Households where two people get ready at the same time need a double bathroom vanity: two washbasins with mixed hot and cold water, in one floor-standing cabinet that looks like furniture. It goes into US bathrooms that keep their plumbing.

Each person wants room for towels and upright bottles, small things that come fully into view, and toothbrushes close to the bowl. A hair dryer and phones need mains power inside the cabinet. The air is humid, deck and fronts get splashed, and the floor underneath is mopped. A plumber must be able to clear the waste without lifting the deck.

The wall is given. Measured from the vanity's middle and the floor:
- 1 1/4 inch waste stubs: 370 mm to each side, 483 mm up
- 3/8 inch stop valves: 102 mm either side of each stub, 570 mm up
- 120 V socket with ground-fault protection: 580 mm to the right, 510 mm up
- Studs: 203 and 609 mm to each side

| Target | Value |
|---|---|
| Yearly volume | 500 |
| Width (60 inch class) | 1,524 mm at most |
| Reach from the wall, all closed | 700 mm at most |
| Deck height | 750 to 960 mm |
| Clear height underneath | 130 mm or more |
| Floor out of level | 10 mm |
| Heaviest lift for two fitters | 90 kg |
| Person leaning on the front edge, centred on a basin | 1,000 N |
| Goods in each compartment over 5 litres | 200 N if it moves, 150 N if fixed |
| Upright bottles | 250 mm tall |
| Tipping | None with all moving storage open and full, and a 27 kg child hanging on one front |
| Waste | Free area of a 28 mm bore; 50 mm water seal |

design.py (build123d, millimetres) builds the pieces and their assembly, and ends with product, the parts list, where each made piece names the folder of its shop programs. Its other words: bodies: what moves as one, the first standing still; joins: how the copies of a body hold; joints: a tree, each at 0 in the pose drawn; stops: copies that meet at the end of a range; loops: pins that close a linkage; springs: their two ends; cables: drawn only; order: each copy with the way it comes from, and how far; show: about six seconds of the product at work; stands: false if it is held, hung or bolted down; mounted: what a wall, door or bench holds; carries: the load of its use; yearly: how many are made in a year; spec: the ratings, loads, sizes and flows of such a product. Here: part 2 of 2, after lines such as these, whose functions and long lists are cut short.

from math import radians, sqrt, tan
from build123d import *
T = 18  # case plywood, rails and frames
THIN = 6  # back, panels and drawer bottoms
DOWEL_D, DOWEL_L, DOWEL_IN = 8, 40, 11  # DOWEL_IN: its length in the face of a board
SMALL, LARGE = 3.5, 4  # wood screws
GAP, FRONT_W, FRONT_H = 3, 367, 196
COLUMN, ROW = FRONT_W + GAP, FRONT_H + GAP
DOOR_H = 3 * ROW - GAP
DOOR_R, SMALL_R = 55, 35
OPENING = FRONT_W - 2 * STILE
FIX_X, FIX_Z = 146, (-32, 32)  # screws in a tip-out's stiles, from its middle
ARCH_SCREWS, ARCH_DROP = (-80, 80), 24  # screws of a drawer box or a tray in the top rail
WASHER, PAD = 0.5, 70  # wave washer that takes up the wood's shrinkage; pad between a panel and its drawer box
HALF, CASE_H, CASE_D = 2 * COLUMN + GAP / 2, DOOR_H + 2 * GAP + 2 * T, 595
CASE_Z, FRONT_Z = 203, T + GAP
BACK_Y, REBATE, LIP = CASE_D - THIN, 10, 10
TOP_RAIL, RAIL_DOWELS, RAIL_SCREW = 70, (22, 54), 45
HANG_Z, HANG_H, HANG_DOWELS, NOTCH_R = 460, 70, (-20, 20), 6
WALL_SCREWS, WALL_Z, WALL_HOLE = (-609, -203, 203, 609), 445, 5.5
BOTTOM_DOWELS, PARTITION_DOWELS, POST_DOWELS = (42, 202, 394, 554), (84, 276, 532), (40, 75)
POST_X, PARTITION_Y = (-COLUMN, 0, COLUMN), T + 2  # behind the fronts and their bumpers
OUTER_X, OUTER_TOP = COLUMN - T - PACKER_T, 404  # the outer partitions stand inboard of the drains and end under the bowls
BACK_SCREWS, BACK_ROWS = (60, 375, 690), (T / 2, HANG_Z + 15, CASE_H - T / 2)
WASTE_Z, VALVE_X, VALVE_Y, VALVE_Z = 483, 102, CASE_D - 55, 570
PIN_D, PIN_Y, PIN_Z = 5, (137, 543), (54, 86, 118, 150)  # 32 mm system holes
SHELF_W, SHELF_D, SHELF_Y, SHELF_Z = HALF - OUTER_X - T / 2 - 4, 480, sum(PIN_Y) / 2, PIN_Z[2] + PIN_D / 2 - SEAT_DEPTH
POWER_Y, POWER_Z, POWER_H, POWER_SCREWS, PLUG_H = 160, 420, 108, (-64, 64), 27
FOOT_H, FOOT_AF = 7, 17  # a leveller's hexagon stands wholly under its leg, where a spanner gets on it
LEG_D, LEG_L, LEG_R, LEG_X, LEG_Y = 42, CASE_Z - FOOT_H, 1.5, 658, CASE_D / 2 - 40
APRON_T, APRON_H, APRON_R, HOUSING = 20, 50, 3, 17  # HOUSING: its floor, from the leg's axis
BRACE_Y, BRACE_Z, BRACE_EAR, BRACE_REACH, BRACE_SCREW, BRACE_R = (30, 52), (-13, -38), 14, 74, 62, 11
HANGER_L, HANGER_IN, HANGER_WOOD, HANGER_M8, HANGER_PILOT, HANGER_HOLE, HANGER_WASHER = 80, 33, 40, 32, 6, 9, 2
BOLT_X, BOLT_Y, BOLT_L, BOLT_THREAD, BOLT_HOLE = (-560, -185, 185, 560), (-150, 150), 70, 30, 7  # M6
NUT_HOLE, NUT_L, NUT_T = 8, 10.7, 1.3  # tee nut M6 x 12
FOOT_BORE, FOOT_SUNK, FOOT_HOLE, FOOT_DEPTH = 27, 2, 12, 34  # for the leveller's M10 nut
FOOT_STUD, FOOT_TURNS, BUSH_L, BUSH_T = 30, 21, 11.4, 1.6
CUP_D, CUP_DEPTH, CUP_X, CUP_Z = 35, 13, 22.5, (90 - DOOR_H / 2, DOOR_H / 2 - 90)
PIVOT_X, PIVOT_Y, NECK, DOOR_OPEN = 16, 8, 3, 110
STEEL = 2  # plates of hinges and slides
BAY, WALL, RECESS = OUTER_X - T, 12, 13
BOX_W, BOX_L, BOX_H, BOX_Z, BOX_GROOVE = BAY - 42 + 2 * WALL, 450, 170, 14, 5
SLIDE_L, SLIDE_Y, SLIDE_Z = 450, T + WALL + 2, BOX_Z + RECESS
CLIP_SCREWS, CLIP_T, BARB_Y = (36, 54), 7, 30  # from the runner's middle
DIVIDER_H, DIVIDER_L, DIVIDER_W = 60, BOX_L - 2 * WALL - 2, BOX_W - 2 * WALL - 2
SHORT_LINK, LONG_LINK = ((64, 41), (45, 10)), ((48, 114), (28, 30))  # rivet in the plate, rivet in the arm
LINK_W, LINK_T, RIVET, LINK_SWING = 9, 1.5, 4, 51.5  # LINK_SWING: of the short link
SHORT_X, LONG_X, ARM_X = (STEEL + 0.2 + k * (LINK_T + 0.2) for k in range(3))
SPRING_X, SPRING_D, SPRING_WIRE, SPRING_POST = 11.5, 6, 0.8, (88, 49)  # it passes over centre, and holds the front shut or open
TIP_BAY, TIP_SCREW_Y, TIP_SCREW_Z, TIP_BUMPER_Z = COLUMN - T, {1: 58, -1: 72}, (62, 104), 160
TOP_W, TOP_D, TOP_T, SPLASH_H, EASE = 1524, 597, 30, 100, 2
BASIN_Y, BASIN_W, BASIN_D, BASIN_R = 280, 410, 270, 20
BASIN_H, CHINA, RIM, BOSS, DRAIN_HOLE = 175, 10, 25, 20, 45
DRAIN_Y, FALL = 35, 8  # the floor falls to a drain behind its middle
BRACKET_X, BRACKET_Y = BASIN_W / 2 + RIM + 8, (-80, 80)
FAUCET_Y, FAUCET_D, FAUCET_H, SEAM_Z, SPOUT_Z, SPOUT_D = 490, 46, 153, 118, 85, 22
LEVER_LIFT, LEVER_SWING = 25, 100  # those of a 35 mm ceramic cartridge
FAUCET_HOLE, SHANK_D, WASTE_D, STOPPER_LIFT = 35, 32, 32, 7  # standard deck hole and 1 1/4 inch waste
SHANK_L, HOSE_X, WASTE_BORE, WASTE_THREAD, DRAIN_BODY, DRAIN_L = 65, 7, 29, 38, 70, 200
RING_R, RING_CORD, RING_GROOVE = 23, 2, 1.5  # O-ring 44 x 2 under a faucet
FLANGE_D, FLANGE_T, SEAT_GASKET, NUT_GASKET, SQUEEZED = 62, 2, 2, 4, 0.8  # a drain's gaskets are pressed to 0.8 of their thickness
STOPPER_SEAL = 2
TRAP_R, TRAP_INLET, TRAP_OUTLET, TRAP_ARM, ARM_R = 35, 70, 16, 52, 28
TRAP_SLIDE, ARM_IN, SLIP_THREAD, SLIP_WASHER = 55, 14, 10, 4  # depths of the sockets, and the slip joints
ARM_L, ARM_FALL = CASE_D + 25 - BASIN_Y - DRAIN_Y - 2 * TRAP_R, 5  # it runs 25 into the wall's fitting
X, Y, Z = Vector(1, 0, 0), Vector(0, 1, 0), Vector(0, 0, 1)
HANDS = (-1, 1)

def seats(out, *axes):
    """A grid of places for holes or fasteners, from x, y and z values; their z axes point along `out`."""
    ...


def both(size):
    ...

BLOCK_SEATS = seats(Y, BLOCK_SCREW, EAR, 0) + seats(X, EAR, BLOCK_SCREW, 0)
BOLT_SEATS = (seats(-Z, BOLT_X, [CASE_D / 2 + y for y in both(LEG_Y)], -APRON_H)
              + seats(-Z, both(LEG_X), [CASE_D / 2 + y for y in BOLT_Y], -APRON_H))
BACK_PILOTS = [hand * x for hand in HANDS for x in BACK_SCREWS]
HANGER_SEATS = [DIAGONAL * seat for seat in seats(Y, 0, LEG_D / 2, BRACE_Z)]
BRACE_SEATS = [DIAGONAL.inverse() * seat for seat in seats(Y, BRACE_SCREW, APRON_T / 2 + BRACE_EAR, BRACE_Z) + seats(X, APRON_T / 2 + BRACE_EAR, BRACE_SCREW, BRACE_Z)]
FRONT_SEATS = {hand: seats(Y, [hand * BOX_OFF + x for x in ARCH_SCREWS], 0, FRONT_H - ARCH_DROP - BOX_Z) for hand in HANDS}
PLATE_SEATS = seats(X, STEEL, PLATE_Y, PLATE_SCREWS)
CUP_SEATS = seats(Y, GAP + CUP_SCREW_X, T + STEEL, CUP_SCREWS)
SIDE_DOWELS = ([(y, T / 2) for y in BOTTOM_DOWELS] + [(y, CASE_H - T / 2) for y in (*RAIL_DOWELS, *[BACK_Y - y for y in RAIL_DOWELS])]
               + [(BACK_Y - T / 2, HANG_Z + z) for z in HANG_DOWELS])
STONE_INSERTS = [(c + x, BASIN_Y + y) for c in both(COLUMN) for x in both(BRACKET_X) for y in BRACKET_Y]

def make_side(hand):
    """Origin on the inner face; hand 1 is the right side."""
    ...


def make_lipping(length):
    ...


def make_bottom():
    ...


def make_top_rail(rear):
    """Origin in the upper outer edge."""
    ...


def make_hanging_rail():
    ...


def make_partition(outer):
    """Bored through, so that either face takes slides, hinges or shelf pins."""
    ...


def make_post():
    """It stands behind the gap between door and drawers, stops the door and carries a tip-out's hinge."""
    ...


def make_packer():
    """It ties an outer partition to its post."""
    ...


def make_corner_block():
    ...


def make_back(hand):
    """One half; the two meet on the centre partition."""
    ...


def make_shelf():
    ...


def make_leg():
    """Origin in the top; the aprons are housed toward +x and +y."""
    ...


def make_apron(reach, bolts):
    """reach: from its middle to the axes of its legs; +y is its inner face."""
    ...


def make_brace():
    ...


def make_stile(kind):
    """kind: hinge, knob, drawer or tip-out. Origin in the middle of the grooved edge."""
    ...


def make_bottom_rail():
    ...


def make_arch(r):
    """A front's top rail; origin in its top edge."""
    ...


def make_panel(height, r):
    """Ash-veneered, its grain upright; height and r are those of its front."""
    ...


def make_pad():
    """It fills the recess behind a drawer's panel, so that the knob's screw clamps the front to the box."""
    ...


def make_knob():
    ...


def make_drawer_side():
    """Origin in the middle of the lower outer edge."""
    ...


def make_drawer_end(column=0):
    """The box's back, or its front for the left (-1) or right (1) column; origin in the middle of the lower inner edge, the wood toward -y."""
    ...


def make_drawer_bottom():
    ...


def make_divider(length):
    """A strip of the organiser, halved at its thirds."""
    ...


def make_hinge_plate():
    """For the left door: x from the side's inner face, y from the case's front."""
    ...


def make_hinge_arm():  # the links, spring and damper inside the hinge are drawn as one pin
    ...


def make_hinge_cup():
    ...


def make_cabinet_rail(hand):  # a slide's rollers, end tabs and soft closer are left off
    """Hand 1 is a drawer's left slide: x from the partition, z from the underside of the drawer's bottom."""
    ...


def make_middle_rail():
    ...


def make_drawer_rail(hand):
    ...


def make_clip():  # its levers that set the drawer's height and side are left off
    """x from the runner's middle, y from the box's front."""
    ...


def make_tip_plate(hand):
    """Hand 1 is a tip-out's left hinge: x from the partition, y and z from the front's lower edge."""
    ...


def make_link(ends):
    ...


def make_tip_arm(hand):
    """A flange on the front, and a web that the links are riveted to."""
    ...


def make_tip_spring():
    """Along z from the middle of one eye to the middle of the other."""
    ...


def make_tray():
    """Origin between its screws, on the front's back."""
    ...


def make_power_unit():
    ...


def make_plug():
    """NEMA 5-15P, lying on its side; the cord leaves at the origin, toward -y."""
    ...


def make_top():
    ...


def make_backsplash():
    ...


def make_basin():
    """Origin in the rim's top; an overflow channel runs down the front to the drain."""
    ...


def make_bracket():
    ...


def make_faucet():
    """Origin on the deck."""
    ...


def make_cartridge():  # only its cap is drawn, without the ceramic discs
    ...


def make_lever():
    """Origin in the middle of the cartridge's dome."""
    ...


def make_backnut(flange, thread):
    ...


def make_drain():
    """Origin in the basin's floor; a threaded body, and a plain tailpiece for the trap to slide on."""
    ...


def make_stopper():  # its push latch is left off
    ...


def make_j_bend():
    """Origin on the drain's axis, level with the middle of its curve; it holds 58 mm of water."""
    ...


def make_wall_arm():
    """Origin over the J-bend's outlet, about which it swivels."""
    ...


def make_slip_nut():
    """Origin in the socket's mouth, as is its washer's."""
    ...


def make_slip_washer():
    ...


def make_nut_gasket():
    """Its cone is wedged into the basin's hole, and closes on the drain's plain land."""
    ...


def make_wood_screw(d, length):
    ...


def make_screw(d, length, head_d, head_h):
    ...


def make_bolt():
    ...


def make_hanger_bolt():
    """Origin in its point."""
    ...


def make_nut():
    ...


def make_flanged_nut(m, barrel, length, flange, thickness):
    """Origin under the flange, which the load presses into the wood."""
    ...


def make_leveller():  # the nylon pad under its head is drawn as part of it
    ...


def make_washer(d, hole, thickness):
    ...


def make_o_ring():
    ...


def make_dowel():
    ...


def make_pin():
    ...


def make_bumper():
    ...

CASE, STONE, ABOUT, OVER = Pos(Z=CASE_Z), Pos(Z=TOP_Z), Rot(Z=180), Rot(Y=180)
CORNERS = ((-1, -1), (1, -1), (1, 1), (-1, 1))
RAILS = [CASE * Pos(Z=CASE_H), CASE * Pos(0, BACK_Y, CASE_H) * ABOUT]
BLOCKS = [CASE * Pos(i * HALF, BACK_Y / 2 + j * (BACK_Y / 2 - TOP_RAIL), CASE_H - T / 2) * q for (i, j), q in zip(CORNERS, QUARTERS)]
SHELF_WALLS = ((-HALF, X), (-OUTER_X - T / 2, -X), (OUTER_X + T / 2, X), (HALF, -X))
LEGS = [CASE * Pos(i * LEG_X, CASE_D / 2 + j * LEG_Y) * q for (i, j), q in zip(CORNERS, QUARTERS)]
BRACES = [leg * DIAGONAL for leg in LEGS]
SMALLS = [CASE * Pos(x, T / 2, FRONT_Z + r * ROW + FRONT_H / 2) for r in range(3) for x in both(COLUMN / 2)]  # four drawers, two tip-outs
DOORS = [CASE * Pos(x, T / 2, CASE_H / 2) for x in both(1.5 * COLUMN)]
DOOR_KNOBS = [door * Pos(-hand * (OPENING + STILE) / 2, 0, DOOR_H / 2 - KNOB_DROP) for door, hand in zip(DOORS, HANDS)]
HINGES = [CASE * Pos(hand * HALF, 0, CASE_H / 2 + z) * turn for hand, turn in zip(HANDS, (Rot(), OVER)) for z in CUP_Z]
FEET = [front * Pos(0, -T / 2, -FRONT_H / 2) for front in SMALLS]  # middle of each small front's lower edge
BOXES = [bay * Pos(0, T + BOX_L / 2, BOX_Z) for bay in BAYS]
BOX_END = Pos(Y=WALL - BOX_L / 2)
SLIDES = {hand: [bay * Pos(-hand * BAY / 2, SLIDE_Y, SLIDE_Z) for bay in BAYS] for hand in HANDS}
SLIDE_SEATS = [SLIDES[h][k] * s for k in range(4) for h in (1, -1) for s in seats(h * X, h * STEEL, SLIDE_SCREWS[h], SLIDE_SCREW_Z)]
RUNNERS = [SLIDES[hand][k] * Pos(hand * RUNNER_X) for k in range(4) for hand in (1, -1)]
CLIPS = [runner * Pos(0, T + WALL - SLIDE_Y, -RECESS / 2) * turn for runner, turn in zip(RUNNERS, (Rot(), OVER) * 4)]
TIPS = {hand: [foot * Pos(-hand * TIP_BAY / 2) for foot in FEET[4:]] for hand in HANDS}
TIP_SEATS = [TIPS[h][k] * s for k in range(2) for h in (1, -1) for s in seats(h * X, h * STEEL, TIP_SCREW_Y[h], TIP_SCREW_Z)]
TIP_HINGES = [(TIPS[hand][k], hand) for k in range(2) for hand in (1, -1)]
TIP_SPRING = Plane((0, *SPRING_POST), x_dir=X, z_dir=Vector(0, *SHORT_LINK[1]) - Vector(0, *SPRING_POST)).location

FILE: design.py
TRAYS = [foot * Pos(0, T, FRONT_H - ARCH_DROP) for foot in FEET[4:]]
ORGANISER = BOXES[2] * Pos(Z=RECESS + THIN + DIVIDER_H / 2)
POWER = CASE * Pos(HALF, POWER_Y, POWER_Z)

PLUG = CASE * Pos(HALF - 60, SHELF_Y, SHELF_Z + T + PLUG_H / 2)  # it lies on the shelf until it goes into a socket in the back's opening
BASINS = [STONE * Pos(x, BASIN_Y) for x in both(COLUMN)]
DRAINS = [basin * Pos(0, DRAIN_Y, CHINA - BASIN_H) for basin in BASINS]
TRAPS = [Pos(x, BASIN_Y + DRAIN_Y, WASTE_Z + ARM_FALL - TRAP_ARM) for x in both(COLUMN)]
SLIP_JOINTS = [Pos(Z=TRAP_INLET), Pos(0, 2 * TRAP_R, TRAP_OUTLET)]
FAUCETS = [STONE * Pos(x, FAUCET_Y, TOP_T) for x in both(COLUMN)]


def at(places, piece, inner=(Pos(),)):
    return [place * spot * piece for place in places for spot in inner]


if __name__ == "__main__":
    dowel, pin, knob, washer = make_dowel(), make_pin(), make_knob(), make_washer(9, 4.3, WASHER)
    short_screw, long_screw = make_wood_screw(SMALL, 16), make_wood_screw(LARGE, 45)
    hinge_stile, knob_stile, stile = make_stile("hinge"), make_stile("knob"), Pos(OPENING / 2)
    assembly = Compound(children=[
        CASE * make_bottom(),  # Bottom-1
        CASE * Pos(Z=T / 2) * make_lipping(2 * HALF),  # Bottom lipping-1
        CASE * Pos(-HALF) * make_side(-1),  # Left side-1
        CASE * Pos(HALF) * make_side(1),  # Right side-1
        *at([CASE * Pos(x, 0, CASE_H / 2) * Rot(Y=90) for x in both(HALF + T / 2)], make_lipping(CASE_H)),  # Side lipping
        *at([CASE * Pos(x) for x in both(OUTER_X)], make_partition(True)),  # Outer partition
        CASE * make_partition(False),  # Centre partition-1
        *at([CASE * Pos(x) for x in both(COLUMN)], make_post()),  # Post
        *at([CASE * Pos(x) for x in both((COLUMN + OUTER_X) / 2)], make_packer()),  # Packer
        RAILS[0] * make_top_rail(False),  # Top rail-1
        RAILS[1] * make_top_rail(True),  # Rear rail-1
        CASE * Pos(0, BACK_Y, HANG_Z) * make_hanging_rail(),  # Hanging rail-1
        *at(BLOCKS, make_corner_block()),  # Corner block
        CASE * Pos(Y=CASE_D) * make_back(-1),  # Left back-1
        CASE * Pos(Y=CASE_D) * make_back(1),  # Right back-1
        *at([CASE], dowel, seats(Z, (-OUTER_X, 0, OUTER_X), PARTITION_DOWELS, T + DOWEL_L / 2 - DOWEL_IN)),  # Partition dowel
        *at([CASE], dowel, seats(Z, both(COLUMN), POST_DOWELS, T + DOWEL_L / 2 - DOWEL_IN)),  # Post dowel
        *at([CASE], dowel, [s for x in both(HALF - DOWEL_L / 2 + DOWEL_IN) for y, z in SIDE_DOWELS for s in seats(X, x, y, z)]),  # Side dowel
        *at([CASE], long_screw, seats(Z, POST_X, RAIL_SCREW, CASE_H) + seats(Z, 0, BACK_Y - RAIL_SCREW, CASE_H) + seats(Y, 0, BACK_Y, HANG_Z)),  # Rail screw
        *at(BLOCKS, make_wood_screw(LARGE, 35), BLOCK_SEATS),  # Block screw
        *at([CASE], make_wood_screw(SMALL, 20), seats(Y, BACK_PILOTS, CASE_D, BACK_ROWS)),  # Back screw
        *at([CASE], make_wood_screw(5, 70), seats(-Y, WALL_SCREWS, BACK_Y - T, WALL_Z)),  # Wall screw
        *at([CASE * Pos(x, SHELF_Y, SHELF_Z) for x in both((HALF + OUTER_X + T / 2) / 2)], make_shelf()),  # Shelf
        *at([CASE], pin, [seat for x, out in SHELF_WALLS for seat in seats(out, x, PIN_Y, PIN_Z[2])]),  # Shelf pin
        *at([CASE], make_bumper(), seats(Y, both(COLUMN + 5), PARTITION_Y, [CASE_H / 2 + z for z in CUP_Z])),  # Bumper
        *at(FEET[4:], make_bumper(), seats(Y, both(COLUMN / 2 - 5), PARTITION_Y, TIP_BUMPER_Z)),  # Bumper
        POWER * make_power_unit(),  # Power unit-1
        *at([POWER], short_screw, seats(-X, -STEEL, 0, POWER_SCREWS)),  # Power screw
        PLUG * make_plug(),  # Plug-1
        *at(LEGS, make_leg()),  # Leg
        *at(LEGS[::2], make_apron(LEG_X, BOLT_X), [Pos(LEG_X)]),  # Long apron
        *at(LEGS[1::2], make_apron(LEG_Y, BOLT_Y), [Pos(LEG_Y)]),  # Short apron
        *at(BRACES, make_brace()),  # Leg brace
        *at(BRACES, make_wood_screw(LARGE, 30), BRACE_SEATS),  # Brace screw
        *at(LEGS, make_hanger_bolt(), [seat * Pos(Z=-HANGER_IN) for seat in HANGER_SEATS]),  # Hanger bolt
        *at(BRACES, make_washer(24, 8.4, HANGER_WASHER), seats(Y, 0, BRACE_Y[1], BRACE_Z)),  # Brace washer
        *at(BRACES, make_nut(), seats(Y, 0, BRACE_Y[1] + HANGER_WASHER, BRACE_Z)),  # Brace nut
        *at(LEGS, make_flanged_nut(10, 11.9, BUSH_L, 26, BUSH_T), seats(-Z, 0, 0, FOOT_SUNK - LEG_L)),  # Leg nut
        *at(LEGS, make_leveller(), [Pos(Z=FOOT_H - CASE_Z)]),  # Leveller
        *at([CASE * seat * Pos(Z=-APRON_H - T) * OVER for seat in BOLT_SEATS], make_flanged_nut(6, 7.7, NUT_L, 19, NUT_T)),  # Case nut
        *at([CASE], make_bolt(), BOLT_SEATS),  # Base bolt
        *at(SMALLS[:4], make_stile("drawer"), [OVER * stile, stile]),  # Drawer stile
        *at(SMALLS[4:], make_stile("tip-out"), [OVER * stile, stile]),  # Tip-out stile
        *at(SMALLS, make_panel(FRONT_H, SMALL_R)),  # Small panel
        *at(SMALLS[:4], make_pad()),  # Knob pad
        *at(SMALLS, make_arch(SMALL_R), [Pos(Z=FRONT_H / 2)]),  # Drawer arch
        *at([f * Pos(Z=-FRONT_H / 2) for f in SMALLS] + [d * Pos(Z=-DOOR_H / 2) for d in DOORS], make_bottom_rail()),  # Bottom rail
        *at([DOORS[0] * OVER, DOORS[1]], hinge_stile, [stile]),  # Hinge stile
        *at([DOORS[0], DOORS[1] * ABOUT], knob_stile, [stile]),  # Knob stile
        *at(DOORS, make_arch(DOOR_R), [Pos(Z=DOOR_H / 2)]),  # Door arch
        *at(DOORS, make_panel(DOOR_H, DOOR_R)),  # Door panel
        *at(SMALLS, knob, seats(-Y, 0, -THIN / 2, 0)),  # Knob
        *at(DOOR_KNOBS, knob, seats(-Y, 0, -T / 2, 0)),  # Knob
        *at(SMALLS[:4], washer, seats(Y, 0, T / 2 + WALL, 0)),  # Knob washer
        *at(SMALLS[4:], washer, seats(Y, 0, THIN / 2, 0)),  # Knob washer
        *at(DOOR_KNOBS, washer, seats(Y, 0, T / 2, 0)),  # Knob washer
        *at(SMALLS[:4], make_screw(4, 35, 8, 3.1), seats(Y, 0, T / 2 + WALL + WASHER, 0)),  # Drawer knob screw
        *at(SMALLS[4:], make_screw(4, 16, 8, 3.1), seats(Y, 0, THIN / 2 + WASHER, 0)),  # Knob screw
        *at(DOOR_KNOBS, make_screw(4, 25, 8, 3.1), seats(Y, 0, T / 2 + WASHER, 0)),  # Door knob screw
        *at(HINGES, make_hinge_plate()),  # Hinge plate
        *at(HINGES, make_hinge_arm()),  # Hinge arm
        *at(HINGES, make_hinge_cup()),  # Hinge cup
        *at(HINGES, short_screw, PLATE_SEATS),  # Plate screw

        *at(HINGES, short_screw, CUP_SEATS),  # Cup screw
        *at(BOXES, make_drawer_side(), [Pos(-BOX_W / 2), ABOUT * Pos(-BOX_W / 2)]),  # Drawer side
        *at(BOXES[::2], make_drawer_end(-1), [BOX_END]),  # Left drawer front
        *at(BOXES[1::2], make_drawer_end(1), [BOX_END]),  # Right drawer front
        *at(BOXES, make_drawer_end(), [ABOUT * BOX_END]),  # Drawer back
        *at(BOXES, make_drawer_bottom(), [Pos(Z=RECESS)]),  # Drawer bottom
        *at([box * BOX_END * seat for box, column in zip(BOXES, HANDS * 2) for seat in FRONT_SEATS[column]], make_wood_screw(SMALL, 25)),  # Front screw
        *at(CLIPS, make_clip()),  # Clip
        *at(CLIPS, short_screw, seats(Y, CLIP_SCREWS, CLIP_T, 0)),  # Clip screw
        *at(SLIDES[1], make_cabinet_rail(1)),  # Left cabinet rail
        *at(SLIDES[-1], make_cabinet_rail(-1)),  # Right cabinet rail
        *at(RUNNERS, make_middle_rail()),  # Middle rail
        *at(RUNNERS[::2], make_drawer_rail(1)),  # Left drawer rail
        *at(RUNNERS[1::2], make_drawer_rail(-1)),  # Right drawer rail
        *at(SLIDE_SEATS, short_screw),  # Slide screw

        *at([ORGANISER * Pos(x) * Rot(Z=90) for x in both(DIVIDER_W / 6)], make_divider(DIVIDER_L)),  # Long divider
        *at([ORGANISER * Pos(Y=y) * OVER for y in both(DIVIDER_L / 6)], make_divider(DIVIDER_W)),  # Cross divider
        *at(TIPS[1], make_tip_plate(1)),  # Left tip plate
        *at(TIPS[-1], make_tip_plate(-1)),  # Right tip plate
        *at(TIPS[1], make_tip_arm(1)),  # Left tip arm
        *at(TIPS[-1], make_tip_arm(-1)),  # Right tip arm
        *at([hinge * Pos(hand * (SHORT_X + LINK_T / 2)) for hinge, hand in TIP_HINGES], make_link(SHORT_LINK)),  # Short link
        *at([hinge * Pos(hand * (LONG_X + LINK_T / 2)) for hinge, hand in TIP_HINGES], make_link(LONG_LINK)),  # Long link
        *at([hinge * Pos(hand * SPRING_X) * TIP_SPRING for hinge, hand in TIP_HINGES], make_tip_spring()),  # Tip spring
        *at(TIP_SEATS, short_screw),  # Tip plate screw
        *at(SMALLS[4:], short_screw, seats(Y, both(FIX_X), T / 2 + STEEL, FIX_Z)),  # Tip arm screw
        *at(TRAYS, make_tray()),  # Tray
        *at(TRAYS, short_screw, seats(Y, ARCH_SCREWS, STEEL, 0)),  # Tray screw
        STONE * make_top(),  # Top-1
        STONE * Pos(0, CASE_D, TOP_T) * make_backsplash(),  # Backsplash-1
        *at(BASINS, make_basin()),  # Basin
        *at(BASINS, make_bracket(), [Pos(hand * BRACKET_X, y) * turn for hand, turn in zip(HANDS, (ABOUT, Rot())) for y in BRACKET_Y]),  # Basin bracket
        *at([STONE * Pos(x, y, -CHINA - 3) * OVER for x, y in STONE_INSERTS], make_screw(5, 25, 9.5, 3.7)),  # Bracket screw
        *at(FAUCETS, make_o_ring(), [Pos(Z=RING_GROOVE / 2)]),  # Faucet seal
        *at(FAUCETS, make_faucet()),  # Faucet
        *at(FAUCETS, make_cartridge(), [Pos(Z=SEAM_Z)]),  # Faucet cartridge
        *at(FAUCETS, make_lever(), [Pos(Z=SEAM_Z)]),  # Faucet lever
        *at(FAUCETS, make_backnut(48, SHANK_D), [Pos(Z=-TOP_T)]),  # Faucet nut
        *at(DRAINS, make_drain()),  # Drain
        *at(DRAINS, make_stopper(), [Pos(Z=STOPPER_LIFT + SQUEEZED * STOPPER_SEAL)]),  # Stopper
        *at(DRAINS, make_washer(44, 5, STOPPER_SEAL), [Pos(Z=STOPPER_LIFT - (1 - SQUEEZED) * STOPPER_SEAL)]),  # Stopper seal
        *at(DRAINS, make_washer(FLANGE_D, DRAIN_HOLE, SEAT_GASKET), [Pos(Z=-FLANGE_T - SQUEEZED * SEAT_GASKET)]),  # Seat gasket
        *at(DRAINS, make_nut_gasket(), [Pos(Z=-CHINA - BOSS - NUT_GASKET)]),  # Nut gasket
        *at(DRAINS, make_backnut(FLANGE_D, WASTE_THREAD), [Pos(Z=-CHINA - BOSS - SQUEEZED * NUT_GASKET)]),  # Drain nut
        *at(TRAPS, make_j_bend()),  # J-bend
        *at(TRAPS, make_wall_arm(), [Pos(Y=2 * TRAP_R)]),  # Wall arm
        *at(TRAPS, make_slip_washer(), SLIP_JOINTS),  # Slip washer
        *at(TRAPS, make_slip_nut(), SLIP_JOINTS),  # Slip nut
    ])


# ---- Product

def copies(piece, count, batch=0):
    """The names of one batch of a piece's copies."""
    return [f"{piece}-{batch * count + k + 1}" for k in range(count)]


def one(piece, k=0):
    return f"{piece}-{k + 1}"


def put(names, way, travel=60):
    return {"put": [names] if isinstance(names, str) else names, "from": list(way), "travel": travel}


def lead(names, *moves):
    """A step whose way in has corners, given from the place outward."""
    return {"put": names, "path": [list(move) for move in moves]}


def group(name, first, *steps):
    return {"group": name, "steps": [{"put": [first]}, *steps]}


def glue(piece, *others):
    return [[piece, other, "glue"] for other in others]


def joint(body, kind, on, where, axis, span=None, **more):
    return {"name": body, "type": kind, "on": on, "moves": body, "at": where, "axis": list(axis), **({"range": list(span)} if span else {}), **more}


def members(built):
    return [name for step in built["steps"] for name in step["put"] if name[0] != "@"]


def made(material, finish, *names):
    return {name: {"folder": name.lower().replace(" ", "_").replace("-", "_"), "material": material, "finish": finish} for name in names}


def bought(what, *names, **more):
    return {name: {"bought": what, **more} for name in names}


def thread(male, d, pitch, z0, z1, x=0, y=0):
    return {"male": male, "d": d, "pitch": pitch, "from": [x, y, z0], "to": [x, y, z1]}


def point(place, *offset):
    return list((place * Pos(*offset)).position)


ZINC, NICKEL = dict(material="zinc steel", finish="zinc steel"), dict(material="mild steel", finish="nickel")
BRASS, QUARTZ = dict(material="brass", finish="#cfc39a brass"), dict(material="quartz stone", finish="#f2f2f2 plastic")
EPDM = dict(material="rubber EPDM", finish="black rubber")
SLIDE = "undermount drawer slide 450, full extension, soft-close, 30 kg a pair"
CUP_HINGE = "clip-on soft-close cup hinge for inset doors, 35 mm, 110 deg"
TIP_HINGE = "sprung scissor hinge for tip-out fronts, 40 deg"
MIXER = "single-lever basin faucet with ceramic cartridge and two 3/8 inch hoses, 4.5 L/min"
WASTE = "push-button basin drain 1 1/4 inch with overflow, 200 long, bored 32 mm wide round the stopper guide"
PP = dict(material="PP", finish="white plastic")
# "oak" is a light oak stain on ash, under the varnish, and "plastic" the gloss of quartz and porcelain
pieces = {
    **made("plywood", "oak", "Bottom", "Left side", "Right side", "Outer partition", "Centre partition", "Corner block", "Left back", "Right back", "Shelf",
           "Small panel", "Knob pad", "Door panel", "Drawer side", "Left drawer front", "Right drawer front", "Drawer back", "Drawer bottom"),
    **made("ash", "oak", "Bottom lipping", "Side lipping", "Top rail", "Rear rail", "Hanging rail", "Post", "Packer", "Leg", "Long apron", "Short apron",
           "Leg brace", "Drawer stile", "Tip-out stile", "Drawer arch", "Bottom rail", "Hinge stile", "Knob stile", "Door arch"),
    **made("bamboo", "bamboo", "Long divider", "Cross divider"),
    **made("brass C360", BRASS["finish"], "Knob"),
    **bought("wood dowel 8 x 40, beech, fluted", "Partition dowel", "Post dowel", "Side dowel", material="beech", finish="beech", grams=1.3),
    **bought("WOOD 3.5x16", "Power screw", "Plate screw", "Cup screw", "Clip screw", "Slide screw", "Tip plate screw", "Tip arm screw", "Tray screw"),
    **bought("WOOD 3.5x20", "Back screw"), **bought("WOOD 3.5x25", "Front screw"),
    **bought("WOOD 4x30", "Brace screw"), **bought("WOOD 4x35", "Block screw"), **bought("WOOD 4x45", "Rail screw"), **bought("WOOD 5x70", "Wall screw"),
    **bought("ISO7045 M4x16", "Knob screw"), **bought("ISO7045 M4x25", "Door knob screw"), **bought("ISO7045 M5x25", "Bracket screw"),
    **bought("ISO7045 M4x35", "Drawer knob screw"), **bought("ISO4032 M8", "Brace nut"), **bought("FOOT 8x2", "Bumper"),
    **bought("furniture connector bolt M6 x 70, 4 mm hex socket, zinc steel", "Base bolt", **ZINC, grams=14, threads=[thread(True, 6, 1, -BOLT_L, BOLT_THREAD - BOLT_L)]),
    **bought("leg stud: hanger bolt M8, 80 long, with 40 of wood thread", "Hanger bolt", **ZINC, grams=19,
             threads=[thread(True, 8, -3.6, 0, HANGER_WOOD), thread(True, 8, 1.25, HANGER_L - HANGER_M8, HANGER_L)]),
    **bought("large or penny washer ISO7093 M8, 24 x 2, zinc steel", "Brace washer", **ZINC, grams=6),
    **bought("DIN137 M4", "Knob washer"), **bought("ORING 44x2", "Faucet seal", material="rubber EPDM"),
    **bought("shelf support pin 5 x 16, steel, 15 kg", "Shelf pin", **NICKEL, grams=2.7),
    # The four prongs that keep a tee nut from turning in the plywood are left off
    **bought("pronged tee nut M6 x 12", "Case nut", **ZINC, grams=4.4, threads=[thread(False, 6, 1, -NUT_L, NUT_T)]),
    **bought("glue-in flanged nut M10 x 13, ribbed barrel", "Leg nut", **ZINC, grams=9, threads=[thread(False, 10, 1.5, -BUSH_L, BUSH_T)]),
    **bought("black hexagon-head levelling glide M10 x 30, 17 across flats, nylon pad, 250 kg", "Leveller", material="zinc steel", finish="blackened steel", grams=28,
             threads=[thread(True, 10, 1.5, 0, FOOT_STUD)]),
    **bought(CUP_HINGE, "Hinge arm", **NICKEL, grams=36), **bought(CUP_HINGE, "Hinge cup", **NICKEL, grams=19),
    **bought("mounting plate for clip-on cup hinges, screws 32 apart", "Hinge plate", **NICKEL, grams=16),
    **bought(SLIDE, "Left cabinet rail", "Right cabinet rail", **ZINC, grams=420),
    **bought(SLIDE, "Middle rail", "Left drawer rail", "Right drawer rail", **ZINC, grams=210),
    **bought("release clip for undermount slides", "Clip", material="acetal (POM)", finish="orange plastic", grams=7),
    **bought(TIP_HINGE, "Left tip plate", "Right tip plate", "Left tip arm", "Right tip arm", **NICKEL, grams=60),
    **bought(TIP_HINGE, "Short link", **NICKEL, grams=4), **bought(TIP_HINGE, "Long link", **NICKEL, grams=9.5),
    **bought(TIP_HINGE, "Tip spring", material="stainless spring steel 301", finish="stainless steel", grams=3),
    **bought("tip-out tray 270 x 48", "Tray", material="ABS", finish="white plastic", grams=140),
    **bought("corded power unit 120 V 15 A, two earthed outlets, two USB ports, with breaker, 5 mA GFCI and cord grip", "Power unit",
             material="PC V0", finish="white plastic", grams=350),
    **bought("moulded plug NEMA 5-15P on the power unit's cord, SJT 14/3", "Plug", material="PVC", finish="white plastic", grams=27),
    **bought("quartz vanity top 60 x 23.5 inch, 3 cm, cut for two undermount basins", "Top", **QUARTZ, grams=48000,
             threads=[thread(False, 5, 0.8, 0, 16, x, y) for x, y in STONE_INSERTS]),
    **bought("quartz backsplash 60 x 4 inch, 3 cm", "Backsplash", **QUARTZ, grams=10700),
    **bought("rectangular undermount basin 430 x 290 x 175 with overflow", "Basin", material="porcelain", finish="white plastic", grams=7500),
    **bought("undermount basin bracket", "Basin bracket", **ZINC, grams=26),
    **bought(MIXER, "Faucet", **BRASS, grams=1000, threads=[thread(True, SHANK_D, 1.5, -SHANK_L, -10)]),
    **bought(MIXER, "Faucet cartridge", "Faucet lever", **BRASS, grams=120),
    **bought("faucet backnut M32 x 1.5", "Faucet nut", **BRASS, grams=45, threads=[thread(False, SHANK_D, 1.5, -10, 0)]),
    **bought(WASTE, "Drain", **BRASS, grams=350, threads=[thread(True, WASTE_THREAD, 1.5, -DRAIN_BODY, -CHINA - BOSS - 2)]),
    **bought(WASTE, "Stopper", **BRASS, grams=70), **bought(WASTE, "Stopper seal", **EPDM, grams=3),
    **bought("drain flange gasket 62 x 45 x 2", "Seat gasket", **EPDM, grams=3),
    **bought("cone gasket for a 1 1/4 inch basin drain, 62 across", "Nut gasket", **EPDM, grams=10),
    **bought("drain locknut 1 1/4 inch", "Drain nut", **BRASS, grams=60, threads=[thread(False, WASTE_THREAD, 1.5, -10, 0)]),
    **bought("J-bend of a 1 1/4 inch P-trap", "J-bend", **PP, grams=35,
             threads=[thread(True, WASTE_THREAD, 1.5, top - SLIP_THREAD - 3, top, y=y) for y, top in ((0, TRAP_INLET), (2 * TRAP_R, TRAP_OUTLET))]),
    **bought("wall arm of a 1 1/4 inch P-trap, cut to length", "Wall arm", **PP, grams=35),
    **bought("slip nut 1 1/4 inch", "Slip nut", **PP, grams=7, threads=[thread(False, WASTE_THREAD, 1.5, -SLIP_THREAD, 2)]),
    **bought("slip-joint cone washer 1 1/4 inch", "Slip washer", **EPDM, grams=1),
}

SIDES, PARTITIONS = ["Left side-1", "Right side-1"], ["Outer partition-1", "Centre partition-1", "Outer partition-2"]
TOP_RAILS, BACKS, POSTS = ["Top rail-1", "Rear rail-1"], ["Left back-1", "Right back-1"], copies("Post", 2)
CROSSING = ["Bottom-1"] * 4 + TOP_RAILS[:1] * 2 + TOP_RAILS[1:] * 2 + ["Hanging rail-1"] * 2
APRONS, WAYS = ["Long apron-1", "Short apron-1", "Long apron-2", "Short apron-2"], [X, Y, -X, -Y]
joins = glue("Bottom-1", "Bottom lipping-1", *SIDES, *PARTITIONS)
joins += glue("Top-1", *SIDES, *TOP_RAILS, "Backsplash-1", *copies("Basin", 2))  # beads of silicone, which also seal
STAGE = (0, SLIDE_L / 2)  # each of a slide's two stages
bodies, joints, stops, loops, springs = {"case": []}, [], [], [], []
plumbing, traps, doors, braces = [], [], [], []

order = [{"put": ["Bottom-1"]}, put("Bottom lipping-1", -Y), put(copies("Case nut", len(BOLT_SEATS)), Z),
         put(copies("Partition dowel", 9) + copies("Post dowel", 4), Z), put(PARTITIONS + POSTS, Z, 100), put(copies("Packer", 2), -Y),
         put("Hanging rail-1", Y), put("Rail screw-5", Y), put(TOP_RAILS, Z), put(copies("Rail screw", 4), Z)]
for k, partition in enumerate(PARTITIONS):
    joins += [join for name in copies("Partition dowel", 3, k) for join in glue(name, "Bottom-1", partition)]
for k, hand in enumerate(HANDS):
    order += [put(copies("Side dowel", 10, k), hand * X), put(SIDES[k], hand * X), put(one("Side lipping", k), -Y),
              put(copies("Shelf pin", 2, 2 * k), X, 20), put(copies("Shelf pin", 2, 2 * k + 1), -X, 20),
              lead([one("Shelf", k)], 10 * Z, 520 * Y)]  # later it comes out through the door, tilted
    joins += glue(SIDES[k], one("Side lipping", k)) + glue(one("Packer", k), POSTS[k], PARTITIONS[2 * k])
    joins += glue(BACKS[k], SIDES[k], PARTITIONS[1], PARTITIONS[2 * k])
    joins += [join for name in copies("Post dowel", 2, k) for join in glue(name, "Bottom-1", POSTS[k])]
    joins += [join for name, board in zip(copies("Side dowel", 10, k), CROSSING) for join in glue(name, SIDES[k], board)]
    joins += [[one("Shelf", k), name, "rests"] for name in copies("Shelf pin", 4, k)]
order += [put(copies("Corner block", 4), Z), put(BACKS, Y), put(copies("Back screw", 18), Y)]
for k in range(4):
    inward = (WAYS[k] + WAYS[(k + 1) % 4]).normalized()
    order += [put(name, WAYS[(k + turn) % 4]) for name, turn in zip(copies("Block screw", 2, k), (1, 0))]
    joins += glue(one("Corner block", k), SIDES[CORNERS[k][0] > 0], TOP_RAILS[k // 2])
    order.append(group(f"leg {k}", one("Leg", k), put(one("Leg nut", k), -Z), put(one("Leveller", k), -Z), put(copies("Hanger bolt", 2, k), inward)))
    braces += [put(one("Leg brace", k), inward), *[put(copies("Brace screw", 2, 2 * k + n), WAYS[(k + 1 - n) % 4]) for n in range(2)],
               put(copies("Brace washer", 2, k), inward), put(copies("Brace nut", 2, k), inward)]
    joins += glue(one("Leg", k), APRONS[k], APRONS[k - 1], one("Leg nut", k)) + glue(one("Leg brace", k), APRONS[k], APRONS[k - 1])
    bodies[f"foot {k + 1}"] = [one("Leveller", k)]
    # A spanner sets a foot within its first 15 mm while the vanity stands on it; the weight keeps it set
    joints.append(joint(f"foot {k + 1}", "screw", "case", point(LEGS[k], 0, 0, -LEG_L), -Z, (0, 360 * FOOT_TURNS), pitch=1.5, comes_out=True))
order += [group("right end", "@leg 1", put(APRONS[1], Y), put("@leg 2", Y)),
          group("base", "@leg 0", put(APRONS[3], Y), put("@leg 3", Y), put(APRONS[::2], X), put("@right end", X), *braces),
          put("@base", -Z), put(copies("Base bolt", len(BOLT_SEATS)), -Z, 80),
          put("Power unit-1", -X), put(copies("Power screw", 2), -X), put(copies("Bumper", 8), -Y)]
joins += [[name, post, "glue"] for name, post in zip(copies("Bumper", 8), [POSTS[0]] * 2 + [POSTS[1]] * 2 + [POSTS[0], PARTITIONS[1], PARTITIONS[1], POSTS[1]])]


def framed(k, panel, arch, left, right):
    """Glue joints and steps of one front."""
    rail = one("Bottom rail", k)
    joins.extend(glue(left, arch, rail) + glue(right, arch, rail) + glue(panel, arch, rail, left, right))
    return [panel, put(arch, Z, 100), put(rail, -Z), put(left, -X), put(right, X)]


def small_front(k, stiles):
    return framed(k, one("Small panel", k), one("Drawer arch", k), *stiles)


def knob_on(k, screw):
    return [put(one("Knob", k), -Y), put(one("Knob washer", k), Y), put(screw, Y)]


for k in range(4):  # drawers
    name, front = f"drawer {k + 1}", one(("Left drawer front", "Right drawer front")[k % 2], k // 2)
    sides, back, bottom, clips = copies("Drawer side", 2, k), one("Drawer back", k), one("Drawer bottom", k), copies("Clip", 2, k)
    rails = [one("Left drawer rail", k), one("Right drawer rail", k)]
    for n, (word, way) in enumerate((("Left", X), ("Right", -X))):
        order += [put([one(f"{word} cabinet rail", k), one("Middle rail", 2 * k + n), rails[n]], -Y, 500), put(copies("Slide screw", 3, 2 * k + n), way)]
        joins += glue(sides[n], front, back) + [[clips[n], rails[n], "snap"]]
    joins += glue(bottom, front, back, *sides) + glue(one("Knob pad", k), one("Small panel", k))
    face = group(f"front {k + 1}", *small_front(k, copies("Drawer stile", 2, k)), put(one("Knob pad", k), Y))
    box = group(name, front, put(clips, Y), put(copies("Clip screw", 4, k), Y), put(bottom, Y), put(back, Y), put(sides[0], -X), put(sides[1], X),
                put(f"@front {k + 1}", -Y), put(copies("Front screw", 2, k), Y), *knob_on(k, one("Drawer knob screw", k)))
    if k == 2:
        box["steps"] += [put(copies("Long divider", 2), Z, 160), put(copies("Cross divider", 2), Z, 160)]
        for strip in copies("Long divider", 2):
            joins += glue(strip, *copies("Cross divider", 2)) + [[strip, bottom, "rests"]]
    order += [face, box, put(f"@{name}", -Y, 520)]
    left, right, start = f"left runner {k + 1}", f"right runner {k + 1}", point(RUNNERS[2 * k], 0, 0, -10)
    bodies |= {left: [one("Middle rail", 2 * k)], right: [one("Middle rail", 2 * k + 1)], name: members(face) + members(box) + rails}
    # Both middle rails run together, at half the drawer's speed; here the drawer rides on the left one
    joints += [joint(left, "slide", "case", start, -Y, STAGE), joint(name, "slide", left, start, -Y, STAGE),
               joint(right, "slide", "case", point(RUNNERS[2 * k + 1], 0, 0, -10), -Y, STAGE, after={name: STAGE[1]})]

for k, (word, hand) in enumerate(zip(("left", "right"), HANDS)):
    name, arms = f"{word} tip-out", [one("Left tip arm", k), one("Right tip arm", k)]
    front = group(name, *small_front(4 + k, copies("Tip-out stile", 2, k)), *knob_on(4 + k, one("Knob screw", k)),
                  put(one("Tray", k), Y), put(copies("Tray screw", 2, k), Y))
    bodies[name] = members(front) + arms + copies("Tip arm screw", 4, k)
    for n, plate in enumerate((one("Left tip plate", k), one("Right tip plate", k))):
        m = 2 * k + n
        (hinge, way), links, spring = TIP_HINGES[m], [one("Short link", m), one("Long link", m)], one("Tip spring", m)
        order += [put([plate, *links, arms[n], spring], way * X), put(copies("Tip plate screw", 2, m), way * X)]
        springs.append({"copy": spring, "from": ["case", point(hinge, way * SPRING_X, *SPRING_POST)], "to": [name, point(hinge, way * SPRING_X, *SHORT_LINK[1])]})
        for link, ends, x in zip(links, (SHORT_LINK, LONG_LINK), (SHORT_X, LONG_X)):
            body, (root, tip) = link.lower().replace("-", " "), [point(hinge, way * (x + LINK_T / 2), *end) for end in ends]
            bodies[body] = [link]
            if link == one("Short link", 2 * k):  # the front's angle follows this link's
                joints += [joint(body, "hinge", "case", root, -X, (0, LINK_SWING)), joint(name, "hinge", body, tip, X)]
                stops += [{"joint": body, "at": 0, "between": [one("Tip-out stile", 2 * k), one("Bumper", 4 + 2 * k)]},
                          {"joint": body, "at": LINK_SWING, "between": [link, plate]}]
            else:
                joints.append(joint(body, "hinge", "case", root, -X))
                loops.append({"between": [body, name], "at": tip, "axis": list(X)})
    # A fitter screws the front to the open arms; here they are shut, and reached from the open top
    order += [front, put(f"@{name}", -Y, 100), lead(copies("Tip arm screw", 4, k), 160 * Y, 200 * Z)]

    name, stiles = f"{word} door", [one("Hinge stile", k), one("Knob stile", k)][::-hand]
    door = group(name, *framed(6 + k, one("Door panel", k), one("Door arch", k), *stiles), *knob_on(6 + k, one("Door knob screw", k)),
                 *[put([one("Hinge cup", n), one("Hinge arm", n)], Y) for n in (2 * k, 2 * k + 1)], put(copies("Cup screw", 4, k), Y))
    order += [put(copies("Hinge plate", 2, k), -hand * X), put(copies("Plate screw", 4, k), -hand * X)]
    doors += [door, put(f"@{name}", -Y, 120)]
    joins += [[one("Hinge arm", n), one("Hinge plate", n), "snap"] for n in (2 * k, 2 * k + 1)]
    bodies[name] = [copy for copy in members(door) if not copy.startswith("Hinge arm")]
    hinge = [one("Hinge cup", 2 * k), one("Hinge arm", 2 * k)]
    joints.append(joint(name, "hinge", "case", point(HINGES[2 * k], PIVOT_X, PIVOT_Y), hand * Z, (0, DOOR_OPEN), holds_by=hinge))
    stops += [{"joint": name, "at": 0, "between": [one("Knob stile", k), one("Bumper", 2 * k)]}, {"joint": name, "at": DOOR_OPEN, "between": hinge}]

    mix, lever, stopper, dome = f"{word} mix", f"{word} lever", f"{word} stopper", point(FAUCETS[k], 0, 0, SEAM_Z)
    faucet, drain = [one(piece, k) for piece in ("Faucet", "Faucet cartridge", "Faucet lever")], [one(piece, k) for piece in ("Drain", "Stopper", "Stopper seal")]
    bodies |= {mix: [faucet[1]], lever: [faucet[2]], stopper: drain[1:]}
    joints += [joint(mix, "hinge", "case", dome, Z, both(LEVER_SWING / 2), holds_by=faucet[:2]),
               joint(lever, "hinge", mix, dome, -X, (0, LEVER_LIFT), holds_by=faucet[1:]),
               joint(stopper, "slide", "case", point(DRAINS[k]), -Z, (0, STOPPER_LIFT), holds_by=drain[:2])]
    plumbing += [put(one("Faucet seal", k), Z), put(faucet, Z, 100), put(one("Seat gasket", k), Z), put(drain, Z, 420), put(one("Nut gasket", k), -Z, 200)]

    washers = copies("Slip washer", 2, k)
    traps += [group(f"{word} trap", one("J-bend", k), put(washers, Z), put(copies("Slip nut", 2, k), Z), put(one("Wall arm", k), Z)),
              lead([f"@{word} trap"], -40 * Z, 150 * hand * X, -650 * Y)]
    joins += [[washers[0], drain[0], "press"], [washers[1], one("Wall arm", k), "press"]]  # the nuts wedge the washers onto the pipes

joins.append(["Plug-1", "Shelf-2", "rests"])
# On site: level the case and screw it to the studs, lay the top, fit the traps through the door bays, and clip the doors on
order += [put("Plug-1", Z, 40), lead(copies("Wall screw", 4), -180 * Y, 220 * Z),
          group("top", "Top-1", put(copies("Basin", 2), -Z), put(copies("Basin bracket", 8), -Z), put(copies("Bracket screw", 8), -Z),
                *plumbing, put(copies("Faucet nut", 2) + copies("Drain nut", 2), -Z, 200)),
          put("@top", Z, 400), put("Backsplash-1", Z, 200), *traps, *doors]


def cable(d, finish, start, end, way):
    """A hose or cord that hangs from `start`."""
    return {"d": d, "finish": finish, "through": [["case", start, list(-Z)], ["case", end, list(way)]]}


def opened(share):
    stages = {1: SLIDE_L / 2, 3: SLIDE_L / 4, 4: SLIDE_L / 3}
    drawers = {f"{body} {k}": share * travel for k, travel in stages.items() for body in ("drawer", "left runner", "right runner")}
    return drawers | {"short link 1": share * LINK_SWING, "short link 3": share * LINK_SWING}


product = {
    "name": "Double bathroom vanity",
    "yearly": 500,
    # The legs carry it, but it isn't left standing free: four screws hold its back to the wall, so that open drawers can't tip it
    "stands": False, "mounted": BACKS + copies("Wall screw", 4),
    "pieces": pieces, "bodies": bodies, "joins": joins, "joints": joints, "stops": stops, "loops": loops, "springs": springs, "order": order,
    # The hoses are fixed supply lines, and end at the house's stop valves
    "cables": [cable(10, "stainless steel", point(faucet, hand * HOSE_X, 0, -SHANK_L), [x + hand * VALVE_X, VALVE_Y, VALVE_Z], -Z)
               for faucet, x in zip(FAUCETS, both(COLUMN)) for hand in HANDS]
              + [cable(9.6, "white rubber", point(POWER, -16, 0, -POWER_H / 2), point(PLUG), Y)],  # the 1.8 m cord is drawn short
    "carries": [{"on": ["Top-1"], "newtons": 1000}, *[{"on": [name], "newtons": 200} for name in copies("Drawer bottom", 4)], {"on": ["Shelf-1"], "newtons": 150}],
    "spec": {"size": [TOP_W, None, None], "grams": 139000, "volts": 120,
             "flows": [{"of": "water", "bar": 0.02, "in": point(drain, 24, 0, STOPPER_LIFT / 2), "open": {f"{word} stopper": 0},
                        "out": point(trap, 0, 2 * TRAP_R + ARM_L - 25, TRAP_ARM - ARM_FALL)}
                       for drain, trap, word in zip(DRAINS, TRAPS, ("left", "right"))]},
    "show": [{"move": {"left lever": LEVER_LIFT, "right lever": LEVER_LIFT, "left mix": 30, "right stopper": STOPPER_LIFT}, "seconds": 0.8},
             {"move": {"left door": DOOR_OPEN, "right door": DOOR_OPEN}, "seconds": 1.3},
             {"move": opened(1), "seconds": 1.5},
             {"move": opened(0), "seconds": 1.2},
             {"move": {name: 0 for name in ("left door", "right door", "left lever", "right lever", "left mix", "right stopper")}, "seconds": 1.2}],
}
